An integrator fits out potting lines for makers of LED light bars, one site at a time. At each site the bars must be filled with two-part epoxy or polyurethane that sets within minutes, so hand mixing wastes resin and leaves bubbles and soft spots. The integrator needs a floor-standing XYZ gantry glue dispensing machine with its own conveyor. It must store, meter, mix and lay the resin, and flush itself with solvent between shots.

Operators load bars at the front. Bar widths change from order to order, and the integrator must be able to reset the machine with hand tools. It is rolled into place, then stands level in a heated hall. The site provides guarding round it. One stop must cut the drives, shut the outlets and vent the vessels, and nothing may restart by itself.

This is a middle-priced machine: cost matters more than the last hundredth of a millimetre. The maker is a special-machine builder with machining, sheet-metal, welding and assembly shops, and outside suppliers for castings, mouldings, extrusions, printing, coating and catalogue parts.

| Target | Value |
|---|---|
| Yearly volume | 60 |
| Bars | 1,100 mm long, 10 to 40 wide, up to 60 high |
| One load | at least 8 bars, 25 kg in all |
| Working travel | at least 1,100 x 1,050 x 80 mm |
| Speed across the bed | 300 mm/s |
| Repeatability | 0.2 mm |
| Extra load on the head | 4 kg |
| Mixed output | at least 15 g/s at 1:1, resin up to 2.5 Pa s |
| Mixing ratio | 1:1 to 8:1, within 3% |
| Store | at least 15 L of each component |
| Loading height | 750 to 950 mm |
| Space, moving parts included, leads excluded | 2,300 wide, 2,200 deep, 1,600 high |
| Dry mass | at most 550 kg |
| Supply | 220 V, 50 Hz, 900 W; air at 5 to 7 bar |

**Design reasoning**

**What has to move**

The bars lie across the machine, so the nozzle needs a long stroke along each bar and another from bar to bar. The forces are small. What counts is reach, a steady path and resin that arrives in the right ratio.

I first consider moving the bed under a fixed bridge. A bed 1,050 mm long with 1,050 mm of travel sweeps 2,100 mm. That leaves 100 mm of the permitted depth for frame and buffers, and the conveyor would have to ride along. So the bed stands still and a bridge runs over it. Travel becomes 1,240 x 1,200 x 100 mm.

For the long axes I compare screws with toothed belts. A 16 x 10 screw with about 1,300 mm free length whirls near 1,500 rpm, and 300 mm/s needs 1,800. A thicker or steeper pair would work, but it costs more and lies open to resin. Steel-cord belts on 20-tooth, 5 mm pulleys move 100 mm a turn, so 300 mm/s takes only 180 rpm.

**Keeping the bridge square**

Two Y motors could fight each other or lose step separately. I use one 4.5 N m closed-loop stepper, belted 1:1 to a 15 mm cross shaft that drives a belt at each side. At the rated 140 N each side takes 70 N, or 1.1 N m. The longer shaft arm is 749 mm and twists 1,100 x 749 / (80,000 x 4,970) = 0.002 rad, which is 0.03 mm at the belt. The other arm is only 90 mm shorter, so the two sides stay together.

On an uneven floor, castors alone would have to be shimmed. So the base also has four M12 levelling feet, the same as the cabinet's, in 12 mm pads welded under its front and rear rails. They stand 580 mm to each side of the middle, about 60 mm clear of the castors' swing. With full tanks and a load of bars the machine weighs about 550 kg. Even if only two feet carried it, each would take 2,700 N, which an M12 thread lifts with 0.2 x 0.012 x 2,700 = 6.5 N m at the spanner.

Bridge, carriage, head and extra load come to an estimated 45 kg. Accelerating them at 2 m/s² takes 90 N and leaves 50 N for friction and the drag chain.

The base is welded from 60 x 60 x 3 mild steel tube. Welding pulls it out of true by more than a profile rail tolerates. Both guide seats are therefore milled after welding, in one setting, each with a 2 mm shoulder to push the 20 mm rail against.

The beam is a 6063 extrusion, 120 high and 74 deep. At 60 machines it uses about 86 m a year, and one die gives the rail seats, the belt recess and the end-bolt material together. Its top and bottom hold solid flanges 48 x 19 mm, thick enough for M8 threads in the ends. Those flanges alone give 4.7 million mm⁴. Carriage, head and extra load, about 14 kg, bend the 1,428 mm span by 0.03 mm. Two 15 mm rails, 74 mm apart, carry the saddle. With that load taken at the nozzle, 194 mm ahead of the rail seats, the moment is 27 N m, or 360 N on each rail, which is little for two blocks.

Z is short and must not fall, so it gets a 12 x 10 ball screw and a motor with a power-off brake. Head and extra load weigh about 80 N; the drive is rated for 220 N.

**Locating bars that come in any width**

A belt carries bars but does not locate them. Fixed trays would, but each width would need its own set. I let two flat belts bring the bars in, then an air cylinder raises two aluminium combs between the belts. Lowered, the comb tips lie 5 mm under the belt tops. Raised by 50 mm, the pocket floors carry the bars 8 mm above the belts. The pitch is 75 mm. Phenolic nest combs slide along the aluminium ones, on screws in long slots, and set the pockets from 45 down to 9 mm.

At 5 bar the 50 mm cylinder gives 980 N. Combs and a full load weigh about 390 N.

A fence at the left squares up the bars' ends. The nozzle reaches 620 mm to the left of the middle, so the fence's face stands at 617 mm. Another 20 mm out, it would leave the last 17 mm of each bar out of reach. The nozzle therefore works right up to the fence, whose posts end level with its rail, 8 mm above the raised pocket floors. Posts 24 mm higher would stand in the nozzle's way over every bar lower than 32 mm. Within 10 mm of the fence the controller keeps the nozzle at least 2 mm above it, which matters only for bars under 10 mm high.

The conveyor motor gives 2.2 N m at a 23 mm radius, or 96 N. With friction of 0.3, 25 kg needs 74 N. The table is rated for 800 N at rest, but the belts will not reliably move much over 30 kg.

**Metering and mixing**

Pumps on the head would give the crispest shots. Each pump with reducer and servo weighs about 6.5 kg, so the pair would nearly double what the X axis carries. They stand in the cabinet instead, and the price is about 5 m of hose for each component. In a 9 mm bore at 9 cc/s, each Pa s costs 8 x 1 x 5 x 0.000009 / (π x 0.0045⁴) = 2.8 bar. Resin of 2.5 Pa s loses 7 bar in the hose and leaves 7 for valve and mixer before the pressure switch trips at 14. A relief valve opens at 16.

Gear pumps of 9 and 4 cc a turn, each with its own servo, make the ratio a setting. At 16 bar the larger one needs 1.6 x 9 / 2π = 2.3 N m; its drive is rated for 10. The pumps turn back slightly after each shot to draw in the drop.

A static mixer would be simpler, but it mixes poorly at small flow and unequal ratios. I use a disposable tube with a motor-driven element. Resin and hardener stay in separate drillings until they meet in it, and solvent then air sweep both drillings.

Each needle is shut by a spring and lifted by air. Shut, the spring gives 85 N. At 16 bar the fluid lifts with only 1.6 x (28.3 - 7.1) = 34 N. The acetal seats are pressed in and can be replaced.

**Cabinet and stopping**

The cabinet stands at the right. A steel bulkhead parts the electrical plate from tanks and pumps, and the floor behind it catches leaks. The stainless tanks hang from the deck, each with about 20 L.

The stop button drops the motor supply, both servo drivers, the valve board and the air supply. The brake closes, springs shut the needles, the vessels vent, and a closed-centre valve holds the combs where they are. Only the start button resets the relay.

**Making, building and reaching it again**

At 60 a year, sheet is laser-cut and folded, tube is sawn, and plates are milled from 6061. The four cover noses are sintered in PA12, because no folded corner gives their round shape and 240 a year do not pay for a mould. Motors, guides, pumps and controls are catalogue parts.

The frame is welded, milled and coated first. Then come bed, shafts and motors, Y rails and uprights, and the table with its conveyors. The beam is built on a bench and dowelled between the uprights. Head and cabinet follow, then hoses, cables and covers. Two drag chains carry the lines. The Y and conveyor motors come out from below through lidded openings, and the front panels stand on the low rail, held by magnets.

**Check against the brief**

- Bars: width and height are met. Pockets go from 9 to 45 mm, and a raised bar has more than 70 mm under the Z foot. In a closely set pocket a square-edged bar rides on the 6 mm root radii, a few millimetres above the floor, so the nozzle's height must be set with the pockets. The full length is met: when a bar is held against the fence, its end there lies 3 mm inside the nozzle's reach. Such bars must be at least 980 mm long to reach the right belt.
- Load: the pockets and the lift are enough. The belts have only 22 N in hand at 25 kg, before the drag of rollers and bearings. That drag must be worked out and their pull tested. Nine pockets close to narrow bars; the tenth stays wide. Bars ahead of the fence sensor must be laid at the 75 mm pitch by hand.
- Travel and speed: met, 1,240 x 1,200 x 100 mm and 300 mm/s.
- Extra head load: met, 4 kg, with about 80 N in all on a Z drive rated for 220 N.
- Output: 18 cc/s at 1:1, about 20 g/s. At 2.5 Pa s this isn't shown: the losses in valve and mixer must be worked out against the 7 bar left for them, and full flow is to be tested. Thicker resin runs slower. At 8:1 the total falls to about 10 cc/s.
- Ratio: the range is met by pump speed, as the 4 cc pump turns at 135 rpm for 1:1 and 17 rpm for 8:1; the 3% is to be tested, as is the 0.2 mm repeatability.
- Store: met, about 20 L each.
- Flushing: solvent and air reach both drillings, but the model has no cup yet to catch the waste. One must be added within the nozzle's reach, and the flush tested. The buyer must name the solvent, as a flammable one needs its vapour kept from the electrics.
- Loading height: met, about 842 mm with the wheels 5 mm off the floor.
- Space: met, about 2,100 x 2,100 x 1,430 mm with the head at its left end, the castors turned outward and the cabinet door open. The valve's fittings pass about 100 mm beyond the front face, so the site's guarding must allow for that.
- Mass: not shown. 450 kg is an estimate; the parts must be added up against the 550 kg allowed, and the machine is to be weighed.
- Supply: the voltage and air fit, and at 5 bar a needle's piston lifts with 176 N against the spring's 103 N; 900 W is to be measured under full duty.
- Hand-tool reset: met by the slotted nests.
- Rolling and standing level: met. The base rolls on four braked castors, rated 300 kg each, with all feet turned up. In place, four feet under the base and four under the cabinet level the machine and lift the wheels 5 mm off the floor, with the tanks full too.
- Stop and restart: to be tested on every machine. One contactor cuts all the drives, so a welded contact would leave them live. The safety level required must be settled before release, and a second contactor added if it calls for one.
- Volume: 60 a year suits these processes. Cost: not costed; parts and shop hours must be priced before release.

One shop burden remains: the door, front panel returns, vents and several slots leave the laser square-edged and must be deburred by hand.

design.py (build123d, millimetres) builds the pieces and their assembly, and ends with product, the parts list, where each made piece names the folder of its shop programs. Its other words: bodies: what moves as one, the first standing still; joins: how the copies of a body hold; joints: a tree, each at 0 in the pose drawn; stops: copies that meet at the end of a range; couples: gears, screws, belts and cables; springs: their two ends; cables: drawn only; order: each copy with the way it comes from, and how far; show: about six seconds of the product at work; carries: the load of its use; yearly: how many are made in a year; spec: the ratings, loads, sizes and flows of such a product; drives: what moves each axis; tools: tool points with their payload; unit: two parts of one bought reducer or screw. Part 1 of 7:

FILE: design.py
"""XYZ gantry for two-component potting: belt-driven bridge, conveyor bed, tank and control cabinet."""

import math
from functools import cache

from build123d import *


# Frame: x = 0 in the middle of the base, y = 0 at its front face
WIDTH, DEPTH = 1600, 1750
TUBE, TUBE_WALL, TUBE_R = 60, 3, 4
UNDER, MID, RIM = 105, 570, 745  # heights of the underside, the middle rail's top and the rim
INSIDE, POST_X = WIDTH / 2 - TUBE, WIDTH / 2 - TUBE / 2
OPENING_H, UPPER_H = MID - UNDER - 2 * TUBE, RIM - MID - TUBE
OPENING_Z, UPPER_Z = UNDER + TUBE + OPENING_H / 2, MID + UPPER_H / 2
FRONT_OPENING, SIDE_OPENING = (WIDTH - 3 * TUBE) / 2, (DEPTH - 3 * TUBE) / 2
BEARERS = (450, 875, 1300)
SKIN, PANEL_RETURN, PANEL_GAP, PANEL_SCREW_IN, PANEL_SCREW_PITCH = 1.5, 23, 2, 15, 240
PANEL_SHIM = (15, 5.3, PANEL_GAP)  # fills the gap at each screw, and is picked to suit the welded opening
HANDLE, HANDLE_CUT, HANDLE_X, HANDLE_Z, HANDLE_SCREWS = (115, 46), (90, 32), 208, 100, (98, 16)
CATCHES, CATCH_PITCH = (-635, -135, 135, 635), 32
CASTOR_PAD, CASTOR_HOLES, CASTOR_WHEEL, CASTOR_TRAIL = (100, 80, 10), (74, 50), 72, 38
FOOT_PAD, BASE_FOOT_X = (60, 50, 12), 580  # clear of the castors' swing
CABINET_BOLT_Y, BACK_SCREW_X, RIVET_NUT_D, RIVET_NUT_L, RIVET_NUT_HEAD = 760, 300, 9, 11.2, (10, 0.6)

# Bed, table, apron, cheeks and guide covers
BED_T, BED_R, BED_HALF, BED_SCREW_X = 4, 5, 704, 619
STAY_HALF, STAY_SCREW_X = 215, 151
FRONT_STAY_Y, FRONT_STAY_HALF, FRONT_STAY_GAP = 112, 315, ((-22, 72), 154)
FRONT_STAY_SCREWS = [(side * x, 17) for side in (-1, 1) for x in (110, 280)]
BED = MID + BED_T
APRON, APRON_LIP, APRON_SCREWS = 87, 22, (-560, -200, 200, 560)
TABLE_T, TABLE_HALF, TABLE_FRONT, FOOT_FLANGE = 2, 367, 88, 24
TABLE_SLOT_X, TABLE_SLOT_Y, TABLE_SLOT_STEP = (238, 330), (172, 1570), (280, 200)
UNDER_SCREWS_Y = (220, 660, 1100, 1550)
TABLE_WALL_SCREW, CHEEK_WALL_SCREW = (210, 715), (1712, 730)
PATCH, PATCH_AT, PATCH_PITCH = (100, 56, 1.5), (240, 130), 80
CHEEK_X, CHEEK_TOP, CHEEK_SLOT_X, CHEEK_SLOT_Y, CHEEK_SCREWS = 677, 773, 709, (90, 1450), ((697, 18), (728, 18))  # the slot ends a finger's room past the upright
COVER_H, COVER_R, COVER_LIP, NOSE_L, NOSE_R, NOSE_LAP, NOSE_SPIGOT, NOSE_SCREW_X, NOSE_SCREW_Z = 70, 3, 12, 70, 45, 22, 22, 16, 13
SKIRT_Y, SKIRT_H = 1470, 40  # behind the bridge's travel the covers close down to the cheeks
BED_PORTS, BED_PORT_D = ((215, 275), (60, 1475), (-652, 680), (105, 515)), 26  # cable ways
FENCE_X, FENCE_Y, FENCE_TOP, FENCE_RAIL_Z = -632, (155, 600), 853, 838  # the nozzle reaches 3 mm past its face, so the posts end level with the rail
FENCE_EYE, SENSOR_PLATE_T, SENSOR_PLATE_SCREW = (-3, 843), 8, 25  # the sensor lies behind the rear post and back from the fence's face

# HTD 5M belts on 20-tooth pulleys: 100 mm a turn
TOOTH_PITCH, TEETH, PULLEY_R, PULLEY_FLANGE, HUB_D, HUB_L, BELT_BACK, BELT_TOOTH = 5, 20, 15.35, 36, 28, 10, 1.7, 1.9
Y_BELT, X_BELT, MOTOR_BELT = 25, 20, 15
CLAMP_L, CLAMP_T, CLAMP_PITCH, CLAMP_BITE = 70, 5, 22, 0.6  # seven teeth hold each end of a belt
BELT_GAP = BELT_BACK + BELT_TOOTH - CLAMP_BITE
SLIDE_W, SLIDE_TAIL, SLIDE_NOSE, SLIDE_LOCK, JACK_GAP = 38, 24, 42, 29, 5

# Cross shaft and its motor stage, repeated for the conveyor
SHAFT_D, SHAFT_Y, SHAFT_Z, KEY, KEY_L = 15, 25, 700, 5, 20
PILLOW_H, PILLOW_PITCH, STOOL, GUSSET = 22, 63, (40, 12, 170), (6, 42, 80)
Y_STOOLS, CONVEYOR_STOOLS, Y_STAGE_X, CONVEYOR_STAGE_X = (-658, 0, 658), (-270, 270), 45, 225
STAGE_CENTRES, STAGE_SLOPE, STAGE_FACE, STAGE_T, STAGE_TRAVEL = 175, 18, 29, 6, 10
STAGE_Y, STAGE_Z = STAGE_CENTRES * math.cos(math.radians(STAGE_SLOPE)), -STAGE_CENTRES * math.sin(math.radians(STAGE_SLOPE))
STAGE_FEET = [(x, STAGE_Y + y, MID - SHAFT_Z) for x in (-22, 2) for y in (-34, 34)]
MOTOR_WAY = [(STAGE_FACE + 3, STAGE_Y - 46, 0), (STAGE_FACE + 146, STAGE_Y + 53, 0)]  # corners of the opening by which a motor is changed from below
MOTOR_LID, MOTOR_LID_SCREWS = (175, 115, 2), (159, 60)
MOTOR_LID_AT = [(a + b) / 2 for a, b in zip(*MOTOR_WAY)]
GUARD_Y, GUARD_SCREWS = (72, 215), [(-51, y, BED - SHAFT_Z + SKIN) for y in (90, 197)]

# Motors: side, hole pitch, hole, flange, pilot, shaft, shaft length
NEMA23 = (56.4, 47.14, 5.1, 5, 38.1, 8, 21)
NEMA34 = (86, 69.6, 6.5, 9, 73, 14, 37)
BIG_MOTOR_L, X_MOTOR_L, Z_MOTOR_L, BRAKE_L, MIXER_MOTOR_L, ENCODER_L = 80, 76, 56, 40, 100, 20

# Profile rails: rail width, height, screw, counterbore depth, height over all, block width, length, hole pitches along and across
HG20 = (20, 17.5, 5, 8.5, 30, 44, 77.5, 36, 32)
HG15 = (15, 15, 4, 5.3, 28, 34, 61.4, 26, 26)
RAIL_PITCH = 60

# Y axis
BRIDGE_Y, Y_RANGE = 1335, (-1165, 35)
Y_RAIL_X, Y_RAIL_Y, Y_RAIL_L, Y_BLOCKS = 767, 770, 1356, 40
SEAT, SEAT_Y, SEAT_SHOULDER = (45, 8), (72, 1515), 2
Y_BELT_X, Y_IDLER_Y, Y_SLIDE_T, LUG = 704, 1560, 20, (22, 8, 30)
BUMPER_D, BUMPER_H, Y_SENSOR = 16, 16, (15, 1492)
CARRIAGE_Z, CARRIAGE_T, CARRIAGE_L, CARRIAGE_SCREWS = RIM + SEAT[1] + HG20[4], 18, 140, (-40, -10, 10, 40)
Y_STOP = (HG20[0], 12, 48)  # a steel post beyond each end of each rail meets the carriage's bumper
Y_STOP_Y = [BRIDGE_Y + end + way * (CARRIAGE_L / 2 + BUMPER_H + Y_STOP[1] / 2) for end, way in zip(Y_RANGE, (-1, 1))]
UPRIGHT_X, UPRIGHT_T, UPRIGHT_FOOT, LEG_LOW, LEG_TOP, CLAMP_SCREW_Y = 714, 20, 732, 100, 60, 42
UPRIGHT_OUT = UPRIGHT_X + UPRIGHT_T

# X axis; its y sizes count from the cover's front face, its z sizes from the beam's middle
BEAM_Y, BEAM_Z, BEAM_H, BEAM_D, BEAM_WALL = 1300, 1081, 120, 100, 4
HEAD_X, X_RANGE = -380, (-240, 1000)
STRIP_T, STRIP_FLAT, STRIP_HALF, STRIP_ANGLE, STRIP_SCREW_Z = 2, 35, 58, 20, 20
SADDLE_Y, SADDLE_T, SADDLE_L, EAR_L, EAR_IN, EAR_OUT, EAR_Y, EAR_SCREW_X = 14, 10, 156, 100, 62, 73, -4, 42
X_SEAT_Y, X_RAIL_Z, X_RAIL_L, X_BLOCKS = SADDLE_Y + SADDLE_T + HG15[4], 37, 1398, 47
RECESS_Y, RECESS_HALF, X_BELT_Y, X_IDLER_X, X_SLIDE_T = 68, 27, 42.5, -685, 12
X_SLIDE_NECK, LOW_LIP_Y, KEY_WAY_D = 16, 32, 5  # room for the belt's clamp, and for a straight key to its screws
BEAM_BOLTS, BEAM_DOWELS = [(y, z) for y in (63, 89) for z in (-49, 49)], [(76, -49), (76, 49)]
DOWEL_SLOT = (6.02, 9)  # the lower dowel places the beam; the upper one, in a slot that points at it, only sets its tilt
BUFFER_D, BUFFER_L, X_SENSOR = 10, 16, (640, 36)
TRAY_W, TRAY_SCREWS, TRAY_SCREW_Z = 74, (-660, -330, 0, 330, 660), -36
HOOD_X, HOOD_Y, HOOD_FLOOR_Y, HOOD_R, HOOD_T, HOOD_SCREWS = 890, (-4, 205), 248, 28, 2, (25, 85)
HOOD_BACK_Y = 74

# Drive housing, the same on X and Z
HOUSING_W, HOUSING_BACK, HOUSING_FRONT, HOUSING_L, HOUSING_SINK = 66, 46, 30, 61, 20
HOUSING_BOLTS = [(x, z) for x in (-24, 24) for z in (8, 22)]
CAP_D, CAP_T, CAP_PITCH, X_HOUSING_Y, X_FLAT = 44, 4, 25, 63, 0.5
PAIR, JOURNAL_L, STUB_L, COUPLING, LOCK_NUT_H = (10, 26, 8), 26, 12, (25, 26), 8
NIP = 0.1  # the outer rings stand so far out of their seat, and the cap clamps them
X_PULLEY_X = UPRIGHT_OUT + HOUSING_BACK

# Z axis; its y sizes count from the base plate's front face
Z_STROKE, Z_LEAD, Z_BASE_T, Z_BOTTOM, Z_FOOT_T, Z_HOUSING = 100, 10, 12, 925, 20, 1204
Z_FACE = BEAM_Y + EAR_Y - Z_BASE_T
Z_RAIL_Z, Z_RAIL_L, Z_BLOCK_Z, Z_SENSOR = 1100, 190, 1140, (24, 1183)
NUT_BRACKET_W, NUT_BRACKET_T, NUT_SCREW_PITCH, Z_BUFFER_AT = 62, 38, 22.6, (26, 12)
NUT_BRACKET_Z = (Z_BOTTOM + Z_FOOT_T + BUFFER_L + Z_STROKE, Z_HOUSING + NIP - BUFFER_L)
Z_COVER_Y, Z_COVER_SCREWS, FOOT_SCREW_X = -70.5, (965, 1183), 20
HEAD_PLATE_W, HEAD_PLATE_T, HEAD_PLATE_Y, HEAD_PLATE_Z, RIB_X, RIB_W, RIB_SCREWS = 60, 10, -81, (1055, 1180), 20, 10, (1072, 1112)
MAST_AT, MAST_D, MAST_L, MAST_TAB, HOSE_PITCH, HOSE_Z = (70, 35), 16, 225, 50, 21, 10
CHAIN_BRACKET_X, CHAIN_BRACKET_T, BRACKET_SCREW_X = (-28, 28), 6, 15

# Mixing valve; origin on the mixer's axis, at the body's underside
MIXER_Y, VALVE_Z, VALVE_W, VALVE_H, VALVE_FRONT = 1158, 1133, 66, 42, -74
VALVE_BACK = Z_FACE + HEAD_PLATE_Y - MIXER_Y
VALVE_SCREWS = [(x, z) for x in (-20, 20) for z in (10, 32)]
NEEDLE_X, NEEDLE_Y, PASSAGE_Z, SEAT_Z, INLET_Z, OUTLET_X, OUTLET_Y, SOCKET_DEPTH, NEEDLE_LIFT = 17, -58, 16, 24, 27, 6, -3.5, 11, 3
CYLINDER_D, CYLINDER_H, PISTON_D, PISTON_Z, PISTON_T, VALVE_CAP_IN, AIR_PORT_Z = 30, 62, 22, 21, 8, 8, 15.5
AIR_FACE = (10, 1)  # spot face on which the M5 elbow's gasket seals
SPIGOT_L, SEAL_SEAT, CHAMBER_D, SEAT_BORE, SEAT_H, FLUSH_LEAN = 8, (16, 1.2), 8, 3, 4, 30
STEM_SEAL, PISTON_SEAL, STEM_SEAL_Z, WEEP_Z, STEM_TOP, STEM_LEAD = (3.5, 1.5), (18.4, 2), (-5, 5), 2, 12, 1.5  # the rings are squeezed 0.2 and greased
SHAFT_SEAL, MIXER_BEARING, SHAFT_WEEP_Z, DETENT_Z = (9, 6, 3), (6, 19, 6), 24, -1
POST_L, POST_SPIGOT, MOTOR_PLATE_T, TUBE_L = 86, 7, 6, 196
G8, G4, G2, G1 = (9.728, 0.907), (13.157, 1.337), (20.955, 1.814), (33.249, 2.309)  # G1/8, G1/4, G1/2 and G1 pipe threads

# Drag chains: width, radius, lower run, upper run
CHAIN_H, CHAIN_WALL, CHAIN_PITCH, CHAIN_SCREW_IN = 30, 3, 25, 16
Y_CHAIN, Y_CHAIN_AT = (70, 139, 720, 80), (850, 1580, 899)
X_CHAIN, X_CHAIN_AT = (60, 97, 635, 255), (-615, 1436, 1135)

# Conveyor and combs
CONVEYOR_X, CONVEYOR_Y, CELL, CONVEYOR_H = 347, (171, 1692), 30, 90
FLAT_BELT_W, FLAT_BELT_T, ROLLER_D, ROLLER_L, DRUM_D, DRUM_X = 28, 2, 50, 30, 44, (298, 363)
BELT_Z, ROLLER_Z, TAIL_Y, OUTFEED_Y, OUTFEED_T = RIM + CONVEYOR_H, RIM + CONVEYOR_H - ROLLER_D / 2, 1721, 1165, 3
OUTFEED_X = CONVEYOR_X - CELL / 2 - OUTFEED_T
NOSE_ROLLER_R, NOSE_PLATE_SCREWS, NOSE_TRAVEL, TAIL_TRAVEL = 15, (190, 225), 12, 6  # the tail tensions the short belt, then the nose the long one
NOSE_ROUNDS = [(y, z, NOSE_ROLLER_R) for y, z in ((112, SHAFT_Z - DRUM_D / 2 + NOSE_ROLLER_R), (112, 784), (146, BELT_Z - NOSE_ROLLER_R))]
CONVEYOR_SCREWS, OUTFEED_SCREWS, WORK_SENSOR = (250, 700, 1150, 1600), (1260, 1420, 1570), (1640, 785)
STAND_OFF = 25  # the work sensors look up past the outfeeds' flanges
COMB_X, COMB_Y, COMB_T, COMB_FOOT, COMB_ROOT, COMB_TOP, COMB_PITCH, COMB_END, COMB_LIFT = 250, 607, 15, 680, 795, 832, 75, 419, 50
TOOTH_LEAD = (5, 10)  # lowered, the tips lie 5 under the belts' top; raised, the pockets' floors carry the bars 8 over it
NEST_T, NEST_Y, NEST_Z, NEST_SLOT_Y, NEST_SLOT_Z, NEST_SHIFT, NEST_SPACER = 10, 225, (756, 828), 93, 772, -10, 42
NEST_SLOT_L, NEST_SCREW_SHIFT = 56, -15
YOKE_T, YOKE_SCREWS, LIFT_BODY, LIFT_HOLES = 10, (-220, -60, 60, 220), (148, 64, 106), (110, 40)
LIFT_SEAT, LIFT_Z, LIFT_PORT_Z, REED_Z = (160, 10), 548, 56, 42

# Cabinet; origin in the middle of its front face, on the floor
CABINET_W, WALL_T, WALL_R, DECK_T = 400, 2, 2, 3
CABINET_X, CABINET_HALF, FLOOR = WIDTH / 2 + CABINET_W / 2, CABINET_W / 2, UNDER + DECK_T
FEET = [(x, y) for x in (-122, 122) for y in (55, DEPTH - 55)]
DOOR_W, DOOR_Z, DOOR_GAP, DOOR_RETURN, PIVOT, DOOR_LUG = 300, (165, 652), 2, 18, (137.5, 9), (20, 26, 10)
DOOR_PLAY, LATCH_PLAY = 1.2, 0.6
LOCK_AT, LOCK, LOCK_CUT = (-100, 400), (32, 122), (24, 104)
HATCH_Y, HATCH_Z, HATCH_LAP = (350, 1350), (160, 660), 22
FAN_AT, FAN_PITCH, SIDE_PORT, SIDE_PORT_D, MAINS_AT, AIR_AT = (122, 370), 105, (330, 260), 60, (120, 180), (-90, 300)
HOLSTER_Y, HOLSTER_Z, HOLSTER_OUT, HOLSTER_EAR, PENDANT_PORTS = (55, 152), (686, 738), 56, 22, ((110, 560), (230, 470))
CONSOLE_HALF, CONSOLE_LIP, CONSOLE_SLOPE, CONSOLE_ANGLE, CONSOLE_D = 189, 33, 209, 42, 245
CONSOLE_KNEE = (CONSOLE_SLOPE * math.cos(math.radians(CONSOLE_ANGLE)), RIM + CONSOLE_LIP + CONSOLE_SLOPE * math.sin(math.radians(CONSOLE_ANGLE)))
SLOPE = Plane(origin=(0, CONSOLE_KNEE[0] / 2, (RIM + CONSOLE_LIP + CONSOLE_KNEE[1]) / 2)).rotated((CONSOLE_ANGLE, 0, 0))
FASCIA_SCREWS = [(x, y) for x in (-177, 177) for y in (-93, 93)] + [(0, -93)]
SCREEN_X, SCREEN, SCREEN_CUT, BUTTON_X, BUTTON_PITCH, BUTTON_HOLE, STOP_AT = -28, (226, 163), (215, 152), 145, 58, 22.4, (153, 198)
DECK_PORT, DECK_PORT_SIZE = (Y_CHAIN_AT[0] - CABINET_X, 770), (76, 60)

# Tanks, hoppers and pumps
HOSE_D, HOSE_R, RELIEF_BAR, TRIP_BAR = 12, 90, 16, 14  # PTFE 12 x 9 for 20 bar; at 9 cc a second it loses 2.8 bar for each Pa s
TANKS, TANK_D, TANK_T, TANK_Z, CONE_H, OUTLET_D = ((48, 665), (48, 985)), 260, 1.5, (470, 840), 50, 32
FLANGE_T, GASKET_T, LID_T, LID_D, LOBE_R, LOBE_D, RING_D, RING_SCREWS, RING_EAR_D = 10, 2, 8, 290, 150, 30, 296, (120, 282), 22
GASKET_FITTED = 0.85 * GASKET_T  # the bolts squeeze it by 15%
LID_Z = TANK_Z[1] + GASKET_FITTED
FILLER_X, LID_AIR, LID_FLOAT, LID_RELIEF = 97, (15, 105), (-60, 0), (-25, -105)
SOLVENT_AT, SOLVENT_D, SOLVENT_H, SOLVENT_LID, SOLVENT_BOLT_R, SOLVENT_PORT_R = (92, 395), 170, 280, (210, 6), 96, 62
NECK_D, NECK_BORE, NECK_THREAD, NECK_SHORT, NECK_LONG, FILL_VALVE_L = 40, 25, 16, 6, 39, 90
HOPPER_D, HOPPER_T, HOPPER_WALL, HOPPER_CONE, HOPPER_RIM = 146, 1, 92, 52, 160
PUMP_Z, PUMP_L, PUMP_GAP, PUMP_PITCH, PUMP_PILOT, PUMP_FOOT, REDUCER_L, SERVO_L, REDUCTION = 178, 74, 80, 49.5, 50, (30, 24), 80, 125, 10
PUMP_UNION, RELIEF_GAUGE_PORT, RELIEF_TAIL, SWITCH_L = 60, (15, 0, 14), (0, -33, 14), 62
BRACKET_T, FLOOR_EARTH = 4, (170, 225)

# Electrical plate; origin in the middle of its face
PLATE_Y, PLATE_Z, PLATE_H, PLATE_T, PLATE_SCREWS = 262, 410, 490, 2, (-150, 60)
BULKHEAD_GAP, PLATE_SEAL_T, BULKHEAD_WINDOW, ENTRY = 3, 4, (372, 476), (84, 22)
OVER_PLATE, UNDER_PLATE = 700, 145
ENTRIES = [(-149, OVER_PLATE), (-135, UNDER_PLATE), (139, UNDER_PLATE)]
EARTH_BAR, EARTH_BAR_AT, EARTH_WAYS, DOOR_EARTH_AT = (132, 12, 14), (80, -106), 9, (105, 260)
DIN_Z, DIN_L, DIN_SCREWS, DIN_START = 170, 360, (-120, 0, 120), -178
DIN_UNITS = {"Mains terminal": (18, 60, 48), "Breaker": (36, 85, 72), "Contactor": (45, 77, 86), "Safety relay": (23, 100, 114), "Logic supply": (40, 125, 114),
             "Motor supply": (86, 125, 128), "PLC": (100, 90, 86)}
STEPPER_DRIVER, STEPPER_DRIVERS, SERVO_DRIVER, SERVO_DRIVERS = (34, 118, 76), (-160, -115, -70, -25, 20), (45, 150, 130), (85, 145)
CONTROLLER, CONTROLLER_AT = (150, 100, 36), (-90, -170)
BOARD, BOARD_AT, BOARD_HOLES, BOARD_GAP = (130, 90, 1.6), (95, -170), (120, 80), 8
BOARD_PLUGS = {"supply": (-55, 0), "inputs": (0, 36), "solenoids": (-10, -36), "brake": (46, -36)}
MANIFOLD_AT, MANIFOLD_PITCH, MANIFOLD_WAYS = (-60, 1480), 22, 6

UP, DOWN, RIGHT, LEFT, BACK, FRONT = (0, 0, 1), (0, 0, -1), (1, 0, 0), (-1, 0, 0), (0, 1, 0), (0, -1, 0)
SIDES, CUT = (-1, 1), Mode.SUBTRACT
ON_BASE = (Align.CENTER, Align.CENTER, Align.MIN)
PITCH = {3: 0.5, 4: 0.7, 5: 0.8, 6: 1, 8: 1.25, 10: 1.5, 12: 1.75}
CLEAR = {3: 3.4, 4: 4.5, 5: 5.5, 6: 6.6, 8: 9, 10: 11}
SINK = {3: 6.5, 4: 8, 5: 9.5, 6: 11, 8: 14}
PRESS = 0.02  # of an outer ring in aluminium


# ---------------------------------------------------------------- features

def at(spot, z_dir=UP, x_dir=None):
    return Location(Plane(origin=spot, x_dir=x_dir, z_dir=z_dir))


def driven(spots, way):
    """Places of screws that go in along way."""
    return [at(spot, -Vector(way)) for spot in spots]


def within(frames, places):
    return [frame * place for frame in frames for place in places]


def grid(dx, dy, z=0, centre=(0, 0)):
    return [(centre[0] + i * dx / 2, centre[1] + j * dy / 2, z) for i in SIDES for j in SIDES]


def ring(radius, z=0, centre=(0, 0)):
    """Four spots on the diagonals."""
    return grid(radius * math.sqrt(2), radius * math.sqrt(2), z, centre)


def both(half):
    return -half, half


def block(xs, ys, zs, mode=Mode.ADD):
    with Locations((min(xs), min(ys), min(zs))):
        Box(*(abs(b - a) for a, b in (xs, ys, zs)), align=Align.MIN, mode=mode)


def pins(d, spots, way, length, mode=Mode.ADD):
    with Locations(*[at(spot, way) for spot in spots]):
        Cylinder(d / 2, length, align=ON_BASE, mode=mode)


def disc(d, z0, z1, mode=Mode.ADD):
    pins(d, [(0, 0, z0)], UP, z1 - z0, mode)


def holes(d, spots, way, depth):
    pins(d, spots, way, depth, CUT)


def drill_points(d, spots, way):
    with Locations(*[at(spot, way) for spot in spots]):
        Cone(d / 2, 0, 0.3 * d, align=ON_BASE, mode=CUT)


def taps(d, spots, way, depth, pitch=None):
    """Blind threads, with the tap drill two pitches deeper."""
    pitch = pitch or PITCH[d]
    holes(d, spots, way, depth)
    holes(core(d, pitch), spots, way, depth + 2 * pitch)


def core(d, pitch):
    return round((d - pitch) * 20) / 20


def counterbores(m, spots, way, depth, sink):
    holes(CLEAR[m], spots, way, depth)
    holes(SINK[m], spots, way, sink)


def slots(width, length, spots, way, along, depth):
    with BuildSketch(mode=Mode.PRIVATE) as slot:
        SlotOverall(length, width)
    for spot in spots:
        extrude(at(spot, way, along) * slot.sketch, depth, dir=way, mode=CUT)


def prism(sketch, plane, span, mode=Mode.ADD):
    """A sketch on a plane, extruded from span[0] to span[1] along its normal."""
    extrude(plane.offset(min(span)) * sketch, abs(span[1] - span[0]), dir=plane.z_dir, mode=mode)


def outline(*corners):
    """A polygon; a corner with a third number is rounded to that radius."""
    with BuildSketch() as sketch:
        area = sum(a[0] * b[1] - b[0] * a[1] for a, b in zip(corners, corners[1:] + corners[:1]))
        Polygon(*[c[:2] for c in (corners if area > 0 else corners[::-1])], align=None)
        for radius in {c[2] for c in corners if len(c) > 2}:
            fillet([sketch.vertices().sort_by_distance((*c[:2], 0))[0] for c in corners if c[2:] == (radius,)], radius)
    return sketch.sketch


def plate(width, height, radius, centre=(0, 0)):
    (x0, x1), (y0, y1) = [(c - s / 2, c + s / 2) for c, s in zip(centre, (width, height))]
    return outline((x0, y0, radius), (x1, y0, radius), (x1, y1, radius), (x0, y1, radius))


def spanning(xs, ys, radius):
    return plate(xs[1] - xs[0], ys[1] - ys[0], radius, (sum(xs) / 2, sum(ys) / 2))


def folded(line, t, r=None):
    """Section of bent sheet that lies left of the line; r, or a corner's third number, is the inside radius."""
    points = [Vector(*p[:2]) for p in line]
    runs = [(b - a).normalized() for a, b in zip(points, points[1:])]
    near, far = [], []
    for k, point in enumerate(points):
        before, after = runs[max(k - 1, 0)], runs[min(k, len(runs) - 1)]
        other = point + Vector(-before.Y - after.Y, before.X + after.X) * (t / (1 + before.dot(after)))
        inside, turn = (line[k][2:] or [r or t])[0], before.cross(after).Z
        radii = [(), ()] if abs(turn) < 1e-6 else [(inside + t,), (inside,)][::1 if turn > 0 else -1]
        near.append((point.X, point.Y, *radii[0]))
        far.append((other.X, other.Y, *radii[1]))
    return outline(*near, *far[::-1])


def turned(*corners, mode=Mode.ADD):
    """Revolves a half section of (radius, z) about z."""
    revolve(Plane.XZ * outline(*corners), Axis.Z, mode=mode)


def wrapped(rounds, grow=0):
    """The face inside a band that runs clockwise round circles (x, y, radius)."""
    circles = [(Vector(x, y), r + grow) for x, y, r in rounds]
    angles = [math.atan2((b - a).Y, (b - a).X) + math.acos((r - s) / (b - a).length) for (a, r), (b, s) in zip(circles, circles[1:] + circles[:1])]
    rim = lambda k, angle: circles[k % len(circles)][0] + Vector(math.cos(angle), math.sin(angle)) * circles[k % len(circles)][1]
    with BuildSketch() as sketch:
        with BuildLine():
            for k, angle in enumerate(angles):
                sweep = (angles[k - 1] - angle) % math.tau
                ThreePointArc(rim(k, angle + sweep), rim(k, angle + sweep / 2), rim(k, angle))
                Line(rim(k, angle), rim(k + 1, angle))
        make_face()
    return sketch.sketch


def lead_in(part, z, radius, size=0.5):
    """Chamfers the round edge of that radius at that height."""
    edges = part.edges().filter_by(GeomType.CIRCLE).filter_by(lambda e: abs(e.radius - radius) < 1e-3 and abs(e.center().Z - z) < 1e-3)
    chamfer(edges, size)


ACROSS = Plane.XZ  # sketch in x and z; spans run toward the front


# ---------------------------------------------------------------- standard parts

def socket(across, top, depth):
    with BuildSketch() as key:
        RegularPolygon(across / 2, 6, major_radius=False)
    return Plane.XY.offset(top - depth) * key.sketch


KEY_SIZE = {3: 2.5, 4: 3, 5: 4, 6: 5, 8: 6}


@cache
def cap_screw(m, length):
    head = {3: 5.5, 4: 7, 5: 8.5, 6: 10, 8: 13}[m] / 2
    with BuildPart() as screw:
        turned((0, -length), (0.4 * m, -length), (m / 2, 0.1 * m - length), (m / 2, 0), (head, 0), (head, 0.9 * m), (head - 0.1 * m, m), (0, m))
        extrude(socket(KEY_SIZE[m], m, 0.55 * m), m, mode=CUT)
    return screw.part


@cache
def button_screw(m, length):
    head, high = {3: 5.7, 4: 7.6, 5: 9.5, 6: 10.5, 8: 14}[m] / 2, 0.55 * m
    with BuildPart() as screw:
        turned((0, -length), (0.4 * m, -length), (m / 2, 0.1 * m - length), (m / 2, 0), (head, 0), (head, 0.15 * high), (0.8 * head, 0.6 * high), (0.45 * head, high),
               (0, high))
        extrude(socket(0.62 * m, high, 0.6 * high), m, mode=CUT)
    return screw.part


@cache
def flat_screw(m, length):
    with BuildPart() as screw:
        turned((0, -length), (0.4 * m, -length), (m / 2, 0.1 * m - length), (m / 2, -0.62 * m), (1.12 * m, 0), (0, 0))
        extrude(socket(0.66 * m, 0, 0.44 * m), m, mode=CUT)
    return screw.part


@cache
def set_screw(m, length):
    with BuildPart() as screw:
        turned((0, -length), (0.39 * m, -length), (m / 2, 0.11 * m - length), (m / 2, 0), (0, 0))
        extrude(socket(m / 2, 0, 0.45 * m), m, mode=CUT)
    return screw.part


@cache
def tapping_screw(d, length):
    with BuildPart() as screw:
        turned((0, -length), (0.1 * d, -length), (d / 2, 0.8 * d - length), (d / 2, 0), (0.94 * d, 0), (0.94 * d, 0.48 * d), (0.64 * d, 0.83 * d), (0, 0.83 * d))
        block(both(0.4), both(0.5 * d), (0.4 * d, d), CUT)
        block(both(0.5 * d), both(0.4), (0.4 * d, d), CUT)
    return screw.part


@cache
def nut(m, across, high):
    with BuildPart() as part:
        extrude(socket(across, high, high), high)
        disc(m, 0, high, CUT)
    return part.part


@cache
def make_weld_nut():
    with BuildPart() as part:
        prism(plate(9, 9, 0.5), Plane.XY, (0, 4.2))
        disc(5, 0, 4.2, CUT)
    return part.part


@cache
def make_rivet_nut():
    # M6, flush in its spot face; drawn without the collar that folds behind the wall
    with BuildPart() as part:
        disc(RIVET_NUT_HEAD[0] - 0.1, -RIVET_NUT_HEAD[1], 0)
        disc(RIVET_NUT_D, -RIVET_NUT_L, 0)
        disc(6, -RIVET_NUT_L, 0, CUT)
        disc(7.2, 6.5 - RIVET_NUT_L, 0, CUT)
    return part.part


def rivet_nut_holes(spots, way):
    holes(RIVET_NUT_D, spots, way, TUBE_WALL)
    holes(RIVET_NUT_HEAD[0], spots, way, RIVET_NUT_HEAD[1])


@cache
def sleeve(d, bore, length):
    with BuildPart() as part:
        disc(d, 0, length)
        disc(bore, 0, length, CUT)
    return part.part


@cache
def dowel(d, length):
    with BuildPart() as pin:
        disc(d, 0, length)
        chamfer(pin.edges().filter_by(GeomType.CIRCLE), 0.1 * d)
    return pin.part


@cache
def o_ring(bore, cord):
    with BuildPart() as seal:
        Torus((bore + cord) / 2, cord / 2)
    return seal.part


def inner_ring(bore, d, width):
    return sleeve(0.7 * bore + 0.3 * d + 0.3, bore, width)


@cache
def outer_ring(bore, d, width):
    with BuildPart() as part:
        disc(d, 0, width)
        chamfer(part.edges().filter_by(GeomType.CIRCLE), 0.3)
        disc(0.7 * bore + 0.3 * d + 0.4, 0, width, CUT)
        holes(0.3 * bore + 0.7 * d, [(0, 0, 0), (0, 0, width - 0.3)], UP, 0.3)  # the seals lie back from the faces
    return part.part


@cache
def make_key():
    with BuildPart() as key:
        with BuildSketch():
            SlotOverall(KEY_L, KEY)
        extrude(amount=KEY)
    return key.part


@cache
def make_grommet(width, length, wall):
    """Edge grommet for a round or oblong hole in a sheet that lies below z = 0."""
    with BuildPart() as grommet:
        for grow, span, mode in ((0, (-wall, 0), Mode.ADD), (8, (0, 3), Mode.ADD), (4, (-wall - 2, -wall), Mode.ADD), (-4, (-wall - 2, 3), CUT)):
            with BuildSketch(Plane.XY.offset(span[0])):
                Circle((width + grow) / 2) if width == length else RectangleRounded(width + grow, length + grow, 6 + grow / 2)
            extrude(amount=span[1] - span[0], mode=mode)
    return grommet.part


@cache
def make_motor(frame, length, brake=0, encoder=0):
    """Stepper with its flange on z = 0 and its sockets toward +y."""
    side, pitch, hole, flange, pilot, shaft, _ = frame
    end = -length - brake - encoder
    with BuildPart() as motor:
        block(both(side / 2), both(side / 2), (end, 0))
        chamfer(motor.edges().filter_by(Axis.Z), 3)
        for x, y, _ in grid(pitch, pitch):  # room for the screws' heads
            block((x - math.copysign(hole * 0.9, x), 2 * x), (y - math.copysign(hole * 0.9, y), 2 * y), (end, -flange), CUT)
        holes(hole, grid(pitch, pitch), DOWN, flange)
        disc(pilot, 0, 1.6)
        disc(shaft + 0.2, -40, 1.6, CUT)
        for z in (-flange - 6, 14 - length) + ((-length,) if brake or encoder else ()):  # seams of the end caps, and of brake or encoder
            prism(plate(2 * side, 2 * side, 1) - plate(side - 1, side - 1, 1), Plane.XY, (z, z + 0.6), CUT)
        for z in (-length,) + ((end,) if encoder else ()):
            block(both(9), (side / 2 - 1, side / 2 + 8), (z + 2, z + 13))
    return motor.part


@cache
def make_motor_shaft(frame):
    d, length = frame[5:]
    with BuildPart() as shaft:
        disc(d, -39.8, length)
        lead_in(shaft, length, d / 2)
        if d > 10:  # with its key
            block((0, d / 2 + 2), both(KEY / 2), (length - 29, length - 4))
        else:
            block((d / 2 - 0.5, d), both(d), (length - 15, length), CUT)
    return shaft.part


def rail_section(size, play=0):
    w, h = size[0] / 2 + play, size[1]
    half = [(w, 0), (w, 0.45 * h), (w - 0.15 * h, 0.58 * h), (w - 0.15 * h, 0.68 * h), (w, 0.8 * h), (w, h + play)]
    return outline(*half, *[(-x, z) for x, z in half[::-1]])


def rail_holes(length):
    count = int((length - 20) // RAIL_PITCH) + 1
    return [(k - (count - 1) / 2) * RAIL_PITCH for k in range(count)]


def rail_screws(size, length):
    return driven([(x, 0, size[1] - size[3]) for x in rail_holes(length)], DOWN)


@cache
def make_rail(size, length):
    with BuildPart() as rail:
        prism(rail_section(size), Plane.YZ, both(length / 2))
        counterbores(size[2], [(x, 0, size[1]) for x in rail_holes(length)], DOWN, size[1], size[3])
    return rail.part


@cache
def make_block(size):
    _, _, m, _, high, wide, long, along, across = size
    with BuildPart() as carriage:
        block(both(0.33 * long), both(wide / 2), (4.5, high))
        block(both(long / 2), both(wide / 2 - 0.6), (4.5, high - 1.2))  # end caps with wipers
        prism(rail_section(size, 0.05), Plane.YZ, both(long), CUT)
        holes(m, grid(along, across, high), DOWN, m + 1)
    return carriage.part


def pulley_teeth():
    with BuildSketch() as teeth:
        Circle(PULLEY_R)
        with PolarLocations(PULLEY_R - 0.56, TEETH):
            Circle(1.6, mode=CUT)
    return teeth.sketch


@cache
def make_pulley(belt, bore):
    """The belt's middle lies on z = 0, the hub below it, the set screw along x."""
    half = belt / 2 + 1
    with BuildPart() as pulley:
        prism(pulley_teeth(), Plane.XY, both(half))
        pins(PULLEY_FLANGE, [(0, 0, -half - 1.5), (0, 0, half)], UP, 1.5)
        disc(HUB_D, -half - 1.5 - HUB_L, -half - 1.5)
        disc(bore, -50, 50, CUT)
        if bore > 10:
            block((0, bore / 2 + 2.3), both(KEY / 2), both(50), CUT)
        holes(4, [(0, 0, hub_screw(belt))], RIGHT, HUB_D)
    return pulley.part


def hub_screw(belt):
    return -belt / 2 - 2.5 - HUB_L / 2


@cache
def make_idler(belt):
    half = belt / 2 + 1
    with BuildPart() as idler:
        prism(pulley_teeth(), Plane.XY, both(half))
        pins(PULLEY_FLANGE, [(0, 0, -half - 1.5), (0, 0, half)], UP, 1.5)
        disc(17.1, -50, 50, CUT)
    return idler.part


@cache
def make_idler_core(belt):
    half = belt / 2 + 3.5
    with BuildPart() as part:
        turned((3.2, -half), (8.5, -half), (8.5, half), (6.72, half), (3.2, half - 3.52))
    return part.part


@cache
def make_timing_belt(width, centres):
    # Round pulleys on the origin and at x = centres; the ends of a long belt meet in its clamp
    turn = TEETH * TOOTH_PITCH / 2

    def spot(s, depth):
        s %= 2 * (centres + turn)
        far, s = s >= centres + turn, s % (centres + turn)
        angle = max(s - centres, 0) / turn * math.pi
        x, y = min(s, centres) + (PULLEY_R + 0.04 - depth) * math.sin(angle), (PULLEY_R + 0.04 - depth) * math.cos(angle)
        return (centres - x, -y) if far else (x, y)

    tooth = ((-1.4, 0), (-0.6, BELT_TOOTH), (0.6, BELT_TOOTH), (1.4, 0))
    inside = [spot(k * TOOTH_PITCH + u, depth) for k in range(round(2 * (centres + turn) / TOOTH_PITCH)) for u, depth in tooth]
    back = wrapped([(0, 0, PULLEY_R), (centres, 0, PULLEY_R)], BELT_BACK)
    with BuildPart() as belt:
        prism(Face(back.wire(), [Wire.make_polygon(inside)]), Plane.XY, both(width / 2))
    return belt.part


def clamp_screws(belt, z):
    return grid(CLAMP_PITCH, belt + 8, z)


@cache
def make_clamp_plate(belt):
    # Toothed on z = 0, for HTD 5M; its rims bear on the clamp, so the screws pull up on metal; the teeth are drawn shallow
    with BuildPart() as part:
        block(both(CLAMP_L / 2), both(belt / 2 + 8), (-CLAMP_T, 0))
        holes(3.2, [(k * TOOTH_PITCH, -belt, 0.85) for k in range(-CLAMP_L // (2 * TOOTH_PITCH), CLAMP_L // (2 * TOOTH_PITCH) + 1)], BACK, 2 * belt)
        for side in SIDES:
            block(both(CLAMP_L / 2), (side * (belt / 2 + 0.5), side * (belt / 2 + 8)), (-CLAMP_T, BELT_GAP))
        holes(CLEAR[4], clamp_screws(belt, BELT_GAP), DOWN, CLAMP_T + BELT_GAP)
    return part.part


@cache
def make_pillow_block():
    """KP002: the shaft runs along z, the base lies at y = PILLOW_H."""
    with BuildPart() as housing:
        disc(42, -8, 8)
        block(both(18), (0, PILLOW_H), both(8))
        block(both(40), (PILLOW_H - 6, PILLOW_H), both(8))
        disc(24.1, -8, 8, CUT)
        holes(7, [(x, PILLOW_H, 0) for x in both(PILLOW_PITCH / 2)], FRONT, 6)
    return housing.part


@cache
def make_pillow_ring():
    with BuildPart() as part:
        disc(24, -8, 16)
        disc(SHAFT_D, -8, 16, CUT)
        holes(4, [(0, 0, 12)], RIGHT, 12)
    return part.part


@cache
def make_coupling(d, length, low, high):
    """Clamping coupling with the bores low and high."""
    with BuildPart() as coupling:
        disc(d, 0, length)
        disc(low, 0, length / 2, CUT)
        disc(high, length / 2, length, CUT)
        for z in (0.36 * length, 0.6 * length):
            turned((d / 2 - 2, z), (d, z), (d, z + 1), (d / 2 - 2, z + 1), mode=CUT)
        for z in (0, 0.7 * length):  # clamping slits
            block(both(0.5), (0, d), (z, z + 0.3 * length), CUT)
        holes(5, [(4, 0.33 * d, z * length) for z in (0.15, 0.85)], RIGHT, d)
    return coupling.part


@cache
def make_bumper():
    with BuildPart() as bumper:
        disc(BUMPER_D, 0, BUMPER_H)
        disc(5, -8, 0)
    return bumper.part


@cache
def make_buffer():
    with BuildPart() as buffer:
        disc(BUFFER_D, 0, BUFFER_L)
        disc(4, -6, 0)
    return buffer.part


SENSOR_PITCH, SENSOR_H, SENSOR_GRIP = 22, 20, 17.5


def sensor_holes(place):
    return [tuple((place * Pos(x, 0, 0)).position) for x in both(SENSOR_PITCH / 2)]


@cache
def make_sensor():
    with BuildPart() as sensor:
        prism(plate(31, 11, 1.5), Plane.XY, (0, SENSOR_H))
        counterbores(3, sensor_holes(Pos(0, 0, SENSOR_H)), DOWN, SENSOR_H, SENSOR_H - SENSOR_GRIP)
        holes(7, [(15.5, 0, 12)], LEFT, 0.6)  # it looks out of its end or its top
        holes(7, [(0, 0, SENSOR_H)], DOWN, 0.6)
    return sensor.part


@cache
def make_stand_off():
    with BuildPart() as part:
        extrude(socket(5.5, STAND_OFF, STAND_OFF), STAND_OFF)
        disc(3, -OUTFEED_T, 0)
        disc(3, STAND_OFF - 10, STAND_OFF, CUT)
    return part.part


@cache
def make_elbow(thread, d, ways=(RIGHT,)):
    """Push-in elbow or tee: its stud points down, its tubes leave along x."""
    with BuildPart() as elbow:
        disc(thread, -5, 0)
        extrude(socket(thread + 3, 4, 4), 4)
        disc(d + 5, 4, 13 + d / 2)
        for way in ways:
            pins(d + 4.6, [(0, 0, 10)], way, 16)
        disc(d / 2 + 0.5, -5, 10, CUT)
        for way in ways:
            holes(d, [(0, 0, 10)], way, 16)
    return elbow.part


def chain_band(size, half):
    _, radius, low, top = size
    with BuildSketch() as band:
        Circle(radius + half)
        Circle(radius - half, mode=CUT)
        Rectangle(2 * radius, 4 * radius, align=(Align.MIN, Align.CENTER), mode=CUT)
        for run, z in ((low, -radius), (top, radius)):
            with Locations((run / 2, z)):
                Rectangle(run, 2 * half)
    return band.sketch


def chain_screws(size, upper, lift=CHAIN_WALL):
    width, radius, low, top = size
    return [((top if upper else low) - CHAIN_SCREW_IN, y, (radius if upper else -radius) - CHAIN_H / 2 + lift) for y in both(width / 4)]


@cache
def make_chain(size, upper):
    # Drag chain round the origin, in two parts: the run that lies still, and the loop that travels
    width, radius, low, top = size
    count = round(math.pi * radius / CHAIN_PITCH)
    links = [Pos(x, 0, z) for run, z in ((low, -radius), (top, radius)) for x in range(CHAIN_PITCH // 2, run - 40, CHAIN_PITCH)]
    links += [Rot(0, (k + 0.5) * 180 / count, 0) * Pos(0, 0, -radius) for k in range(count)]
    with BuildPart() as chain:
        prism(chain_band(size, CHAIN_H / 2), ACROSS, both(width / 2))
        prism(chain_band(size, CHAIN_H / 2 - CHAIN_WALL), ACROSS, both(width / 2 - CHAIN_WALL), CUT)
        with Locations(*links):  # gaps between the cross bars
            Box(12, width - 2 * CHAIN_WALL, CHAIN_H + 4, mode=CUT)
        with Locations(*within(links, [Pos(0, y, 0) for y in both(width / 2)])):  # seams of the links
            Box(1.5, 1.6, CHAIN_H + 4, mode=CUT)
        holes(CLEAR[5], chain_screws(size, upper), DOWN, CHAIN_WALL)
        holes(12, chain_screws(size, upper), UP, CHAIN_H)
        split(bisect_by=Plane.XY.offset(CHAIN_H / 2 - radius + (0.6 if upper else 0.2)), keep=Keep.TOP if upper else Keep.BOTTOM)
    return chain.part.solids().sort_by(SortBy.VOLUME)[-1]


# ---------------------------------------------------------------- frame and panels

def tube(plane, span):
    prism(plate(TUBE, TUBE, TUBE_R), plane, span)
    prism(plate(TUBE - 2 * TUBE_WALL, TUBE - 2 * TUBE_WALL, TUBE_R - TUBE_WALL), plane, span, CUT)


PANEL_SCREW_Y = PANEL_SCREW_IN - TUBE / 2


@cache
def make_corner_post():
    heights = [OPENING_Z - UNDER + z for z in both(PANEL_SCREW_PITCH / 2)] + [UPPER_Z - UNDER]
    with BuildPart() as post:
        tube(Plane.XY, (0, RIM - UNDER))
        for d, aside, zs in ((5, PANEL_SCREW_Y, heights), (4.2, 0, [RIM - UNDER - NOSE_SCREW_Z])):
            holes(d, [(TUBE / 2, aside, z) for z in zs], LEFT, TUBE_WALL)
            holes(d, [(aside, TUBE / 2, z) for z in zs], FRONT, TUBE_WALL)
    return post.part


@cache
def make_short_post(height, heights):
    with BuildPart() as post:
        tube(Plane.XY, both(height / 2))
        holes(5, [(TUBE / 2, PANEL_SCREW_Y, z) for z in heights], LEFT, TUBE)
    return post.part


def make_middle_post():
    return make_short_post(OPENING_H, both(PANEL_SCREW_PITCH / 2))


def make_stub_post():
    return make_short_post(UPPER_H, (0,))


@cache
def make_cross_rail():
    with BuildPart() as rail:
        tube(Plane.YZ, both(INSIDE))
        holes(5, [(x + dx, 0, TUBE / 2) for x in CATCHES for dx in both(CATCH_PITCH / 2)], DOWN, TUBE)
        holes(5, [(x, TUBE / 2, 0) for x in (-BACK_SCREW_X, 0, BACK_SCREW_X)], FRONT, TUBE_WALL)
        holes(13, [(x, 0, -TUBE / 2) for x in both(BASE_FOOT_X)], UP, TUBE_WALL)  # the levelling feet rise into the low rails
    return rail.part


@cache
def make_side_rail():
    with BuildPart() as rail:
        tube(ACROSS, both(DEPTH / 2 - TUBE))
        rivet_nut_holes([(TUBE / 2, y, 0) for y in both(CABINET_BOLT_Y)], LEFT)
    return rail.part


@cache
def make_top_rail():
    with BuildPart() as rail:
        tube(ACROSS, both(DEPTH / 2 - TUBE))
        rivet_nut_holes([(TUBE / 2, y, SHAFT_Z - RIM + TUBE / 2) for y in both(Y_IDLER_Y - SLIDE_LOCK - DEPTH / 2)], LEFT)
    return rail.part


@cache
def make_castor_pad():
    with BuildPart() as pad:
        prism(plate(*CASTOR_PAD[:2], 4), Plane.XY, (0, CASTOR_PAD[2]))
        holes(8, grid(*CASTOR_HOLES), UP, CASTOR_PAD[2])
    return pad.part


@cache
def make_foot_pad():
    with BuildPart() as pad:
        prism(plate(*FOOT_PAD[:2], 4), Plane.XY, (0, FOOT_PAD[2]))
        holes(12, [(0, 0, 0)], UP, FOOT_PAD[2])
    return pad.part


@cache
def make_lift_seat():
    # Welded between two bearers; origin under the lift cylinder
    with BuildPart() as seat:
        prism(spanning(both(LIFT_SEAT[0] / 2), (BEARERS[0] + TUBE / 2 - COMB_Y, BEARERS[1] - TUBE / 2 - COMB_Y), 2), Plane.XY, (-LIFT_SEAT[1], 0))
        holes(CLEAR[8], grid(*LIFT_HOLES), DOWN, LIFT_SEAT[1])
    return seat.part


@cache
def make_stool():
    with BuildPart() as stool:
        Box(*STOOL, align=ON_BASE)
        holes(6, [(0, -STOOL[1] / 2, SHAFT_Z - MID + z) for z in both(PILLOW_PITCH / 2)], BACK, STOOL[1])
    return stool.part


@cache
def make_gusset():
    """Takes the belts' pull from a stool to the far wall of the tube."""
    thick, foot, high = GUSSET
    with BuildPart() as gusset:
        prism(outline((0, 0), (0, high), (-thick, high, 3), (-foot, thick, 3), (-foot, 0)), Plane.YZ, both(thick / 2))
    return gusset.part


@cache
def make_jack_lug():
    with BuildPart() as lug:
        block((0, LUG[0]), (0, LUG[1]), both(LUG[2] / 2))
        holes(CLEAR[6], [(Y_SLIDE_T / 2, 0, 0)], BACK, LUG[1])
    return lug.part


Y_SENSOR_PLACE = at((Y_SENSOR[0], Y_SENSOR[1] - Y_RAIL_Y, SEAT[1]), UP, FRONT)


@cache
def make_guide_seat():
    """Both seats are milled in one setting on the welded frame; each rail is pushed against its shoulder."""
    with BuildPart() as seat:
        block(both(SEAT[0] / 2), [y - Y_RAIL_Y for y in SEAT_Y], (0, SEAT[1]))
        block((-SEAT[0] / 2, -HG20[0] / 2), [y - Y_RAIL_Y for y in SEAT_Y], (0, SEAT[1] + SEAT_SHOULDER))
        holes(5, [(0, y, 0) for y in rail_holes(Y_RAIL_L)], UP, SEAT[1])
        holes(6, [(0, y - Y_RAIL_Y, 0) for y in Y_STOP_Y], UP, SEAT[1])
        holes(3, sensor_holes(Y_SENSOR_PLACE), DOWN, SEAT[1])
    return seat.part


@cache
def make_y_stop():
    """As wide as the rail, so that the seat's shoulder keeps it from turning."""
    with BuildPart() as post:
        Box(*Y_STOP, align=ON_BASE)
        holes(CLEAR[6], [(0, 0, 0)], UP, Y_STOP[2])
    return post.part


CASTOR_H = UNDER - CASTOR_PAD[2]


@cache
def make_castor_plate():
    with BuildPart() as top:
        prism(plate(94, 70, 8), Plane.XY, (-3, 0))
        disc(44, -10, -3)
        holes(CLEAR[8], grid(*CASTOR_HOLES), DOWN, 3)
    return top.part


@cache
def make_castor_fork():
    axle = CASTOR_WHEEL / 2 - CASTOR_H
    with BuildPart() as fork:
        disc(58, -18, -10)
        for y in (-22, 18):
            prism(outline((-20, -16), (20, -16), (CASTOR_TRAIL + 12, axle + 4, 8), (CASTOR_TRAIL, axle - 14, 8), (CASTOR_TRAIL - 16, axle)), ACROSS, (y, y + 4))
        pins(10, [(CASTOR_TRAIL, -26, axle)], BACK, 52)
        block((20, CASTOR_TRAIL + 28), both(12), (-20, -17))  # brake pedal
    return fork.part


@cache
def make_castor_wheel():
    with BuildPart() as wheel:
        turned((5.1, -17), (12, -17), (12, -9), (26, -9), (26, -15), (CASTOR_WHEEL / 2, -15, 7), (CASTOR_WHEEL / 2, 15, 7), (26, 15), (26, 9), (12, 9), (12, 17),
               (5.1, 17))
    return wheel.part


def pan(width, height, depth):
    """A sheet in x and z with four returns toward +y and open corners."""
    prism(folded([(-width / 2, depth), (-width / 2, 0), (width / 2, 0), (width / 2, depth)], SKIN), Plane.XY, both(height / 2 - 2 * SKIN - 0.5))
    prism(folded([(depth, height / 2), (0, height / 2), (0, -height / 2), (depth, -height / 2)], SKIN), Plane.YZ, both(width / 2 - 2 * SKIN - 0.5))


def panel_screws(width, heights):
    return [at((side * (width / 2 - PANEL_GAP - SKIN), PANEL_SCREW_IN, z), (-side, 0, 0)) for side in SIDES for z in heights]


@cache
def make_screwed_panel(width, height, heights, vents=0):
    with BuildPart() as panel:
        pan(width - 2 * PANEL_GAP, height - 2 * PANEL_GAP, PANEL_RETURN)
        holes(CLEAR[5], [(width / 2, PANEL_SCREW_IN, z) for z in heights], LEFT, width)
        if vents:
            slots(6, 90, [(x, 0, 16 * (k - vents // 2)) for x in both(180) for k in range(vents)], BACK, RIGHT, SKIN)
    return panel.part

def make_rear_panel():
    return make_screwed_panel(FRONT_OPENING, OPENING_H, both(PANEL_SCREW_PITCH / 2), 7)


def make_side_panel():
    return make_screwed_panel(SIDE_OPENING, OPENING_H, both(PANEL_SCREW_PITCH / 2))


def make_upper_panel():
    return make_screwed_panel(SIDE_OPENING, UPPER_H, (0,))


def handle_screws(y):
    return [(x, y, HANDLE_SCREWS[1]) for x in both(HANDLE_SCREWS[0] / 2)]


@cache
def make_front_panel():
    with BuildPart() as panel:
        pan(FRONT_OPENING - 2 * PANEL_GAP, OPENING_H - PANEL_GAP, PANEL_RETURN - 5)
        for x in both(HANDLE_X):
            prism(plate(HANDLE_CUT[0] - 4, HANDLE_CUT[1], 2, (x, HANDLE_Z)), ACROSS, (-SKIN, 0), CUT)
            holes(3, [(x + dx, 0, HANDLE_Z + dz) for dx, _, dz in handle_screws(0)], BACK, SKIN)
    return panel.part


@cache
def make_handle():
    with BuildPart() as handle:
        prism(plate(*HANDLE, 4), ACROSS, (0, 2.5))
        prism(plate(HANDLE_CUT[0] - 4.6, HANDLE_CUT[1] - 0.6, 2), ACROSS, (-15, 0))
        prism(plate(HANDLE_CUT[0] - 8, HANDLE_CUT[1] - 4, 1), ACROSS, (-13, 2.5), CUT)
        block(both(HANDLE_CUT[0] / 2 - 4), (-2.5, 0), (3, HANDLE_CUT[1] / 2))  # finger lip
        holes(CLEAR[3], handle_screws(-2.5), BACK, 2.5)
    return handle.part


@cache
def make_catch():
    with BuildPart() as catch:
        block(both(23), both(8), (0, 3))
        block(both(10), (-10, 8), (3, 16))
        block(both(10), (SKIN - TUBE / 2, -10), (6, 16))
        holes(CLEAR[5], [(x, 0, 0) for x in both(CATCH_PITCH / 2)], UP, 3)
    return catch.part


# ---------------------------------------------------------------- bed and covers

Y_STAGE = Pos(Y_STAGE_X, SHAFT_Y, SHAFT_Z)
CONVEYOR_STAGE = Pos(CONVEYOR_STAGE_X, DEPTH - SHAFT_Y, SHAFT_Z) * Rot(0, 0, 180)
STAGES = [Y_STAGE, CONVEYOR_STAGE]
STOOL_Y = SHAFT_Y + PILLOW_H + STOOL[1] / 2
TABLE_SCREW_X, CHEEK_SCREW_X, APRON_SCREW_Z = TABLE_HALF - 15, CHEEK_X + 15, RIM - 14
UNDER_SCREWS = [(side * x, y) for x in (TABLE_SCREW_X, CHEEK_SCREW_X) for side in SIDES for y in UNDER_SCREWS_Y]
BED_SCREWS, STAY_SCREWS = [[(x, y) for y in BEARERS for x in both(half)] for half in (BED_SCREW_X, STAY_SCREW_X)]


def on_bed(points):
    return [tuple((stage * Pos(spot)).position)[:2] for stage in STAGES for spot in points]


@cache
def make_bed():
    """Origin on the underside, above the machine's origin; the front edge is turned up behind the apron."""
    front = APRON - SKIN - BED_T
    with BuildPart() as bed:
        prism(folded([(front, RIM - MID - 4), (front, 0), (DEPTH, 0)], BED_T, BED_R), Plane.YZ, both(CHEEK_X - 2))
        block(both(BED_HALF), (front + 14, DEPTH), (0, BED_T))
        block((Y_STAGE_X - 14, Y_STAGE_X + 14), (front, APRON), (70, RIM), CUT)  # way for the motor belt
        for x in CONVEYOR_STOOLS:
            prism(plate(STOOL[0] + 12, 2 * STOOL_Y + STOOL[1] + 12, 3, (x, DEPTH)), Plane.XY, (0, BED_T), CUT)
        holes(4, [(x, front, APRON_SCREW_Z - MID) for x in APRON_SCREWS], BACK, BED_T)
        holes(CLEAR[5], BED_SCREWS + STAY_SCREWS + UNDER_SCREWS, UP, BED_T)
        slots(CLEAR[6], CLEAR[6] + STAGE_TRAVEL, on_bed(STAGE_FEET), UP, BACK, BED_T)  # the motor belts are tensioned from below
        holes(4, on_bed(GUARD_SCREWS), UP, BED_T)
        holes(4, [(x, FRONT_STAY_Y + y) for x, y in FRONT_STAY_SCREWS], UP, BED_T)
        for corners in (on_bed(MOTOR_WAY)[:2], on_bed(MOTOR_WAY)[2:]):
            prism(spanning(*map(sorted, zip(*corners)), 6), Plane.XY, (0, BED_T), CUT)
        holes(4, on_bed(grid(*MOTOR_LID_SCREWS, centre=MOTOR_LID_AT)), UP, BED_T)
        prism(plate(LIFT_BODY[0] + 8, LIFT_BODY[1] + 10, 6, (0, COMB_Y)), Plane.XY, (0, BED_T), CUT)
        holes(CLEAR[6], [(FENCE_X, y) for y in FENCE_Y], UP, BED_T)
        holes(BED_PORT_D, BED_PORTS, UP, BED_T)
    return bed.part


@cache
def make_motor_lid():
    # Closes a motor's opening from below
    with BuildPart() as lid:
        prism(plate(*MOTOR_LID[:2], 5), Plane.XY, (0, MOTOR_LID[2]))
        holes(CLEAR[4], grid(*MOTOR_LID_SCREWS), UP, MOTOR_LID[2])
    return lid.part


@cache
def make_apron():
    with BuildPart() as apron:
        prism(folded([(APRON, -APRON_LIP), (APRON, 0), (0, 0), (0, MID - RIM)], SKIN), Plane.YZ, both(INSIDE - 0.5))
        holes(CLEAR[4], [(x, APRON, APRON_SCREW_Z - RIM) for x in APRON_SCREWS], FRONT, SKIN)
        holes(3, [(side * x, y, 0) for side in SIDES for x, y in CHEEK_SCREWS], DOWN, SKIN)
    return apron.part


PATCH_SCREWS = [(side * PATCH_AT[0] + x, PATCH_AT[1]) for side in SIDES for x in both(PATCH_PITCH / 2)]


@cache
def make_table():
    low, toe = BED - RIM, TABLE_HALF - FOOT_FLANGE
    with BuildPart() as table:
        prism(folded([(toe, low), (TABLE_HALF, low), (TABLE_HALF, 0), (-TABLE_HALF, 0), (-TABLE_HALF, low), (-toe, low)], TABLE_T), ACROSS, (-DEPTH, -TABLE_FRONT - 3))
        for side in SIDES:
            (x0, x1), (y0, y1), (step_x, step_y) = TABLE_SLOT_X, TABLE_SLOT_Y, TABLE_SLOT_STEP
            prism(outline(*[(side * x, y, 3) for x, y in ((x0, y0), (step_x, y0), (step_x, step_y), (x1, step_y), (x1, y1), (x0, y1))]), Plane.XY, (-TABLE_T, 0), CUT)
            block((side * (OUTFEED_X - 6), side * TABLE_HALF), (0, CONVEYOR_Y[0] + 1), (-7, 0), CUT)  # the belts dive through at both ends
            block((side * (DRUM_X[0] - 2), side * TABLE_HALF), (DEPTH - 10, DEPTH), (-7, 0), CUT)
            block((side * (toe - 1), side * TABLE_HALF), (DEPTH - 60, DEPTH), (low, low + 6), CUT)  # the foot passes the drum
            holes(CLEAR[5], [(side * CONVEYOR_X, y, 0) for y in CONVEYOR_SCREWS], DOWN, TABLE_T)
            holes(CLEAR[5], [(side * TABLE_SCREW_X, y, low) for y in UNDER_SCREWS_Y], UP, TABLE_T)
            holes(4, [(side * TABLE_HALF, TABLE_WALL_SCREW[0], TABLE_WALL_SCREW[1] - RIM)], (-side, 0, 0), TABLE_T)
        holes(3, PATCH_SCREWS, DOWN, TABLE_T)
    return table.part
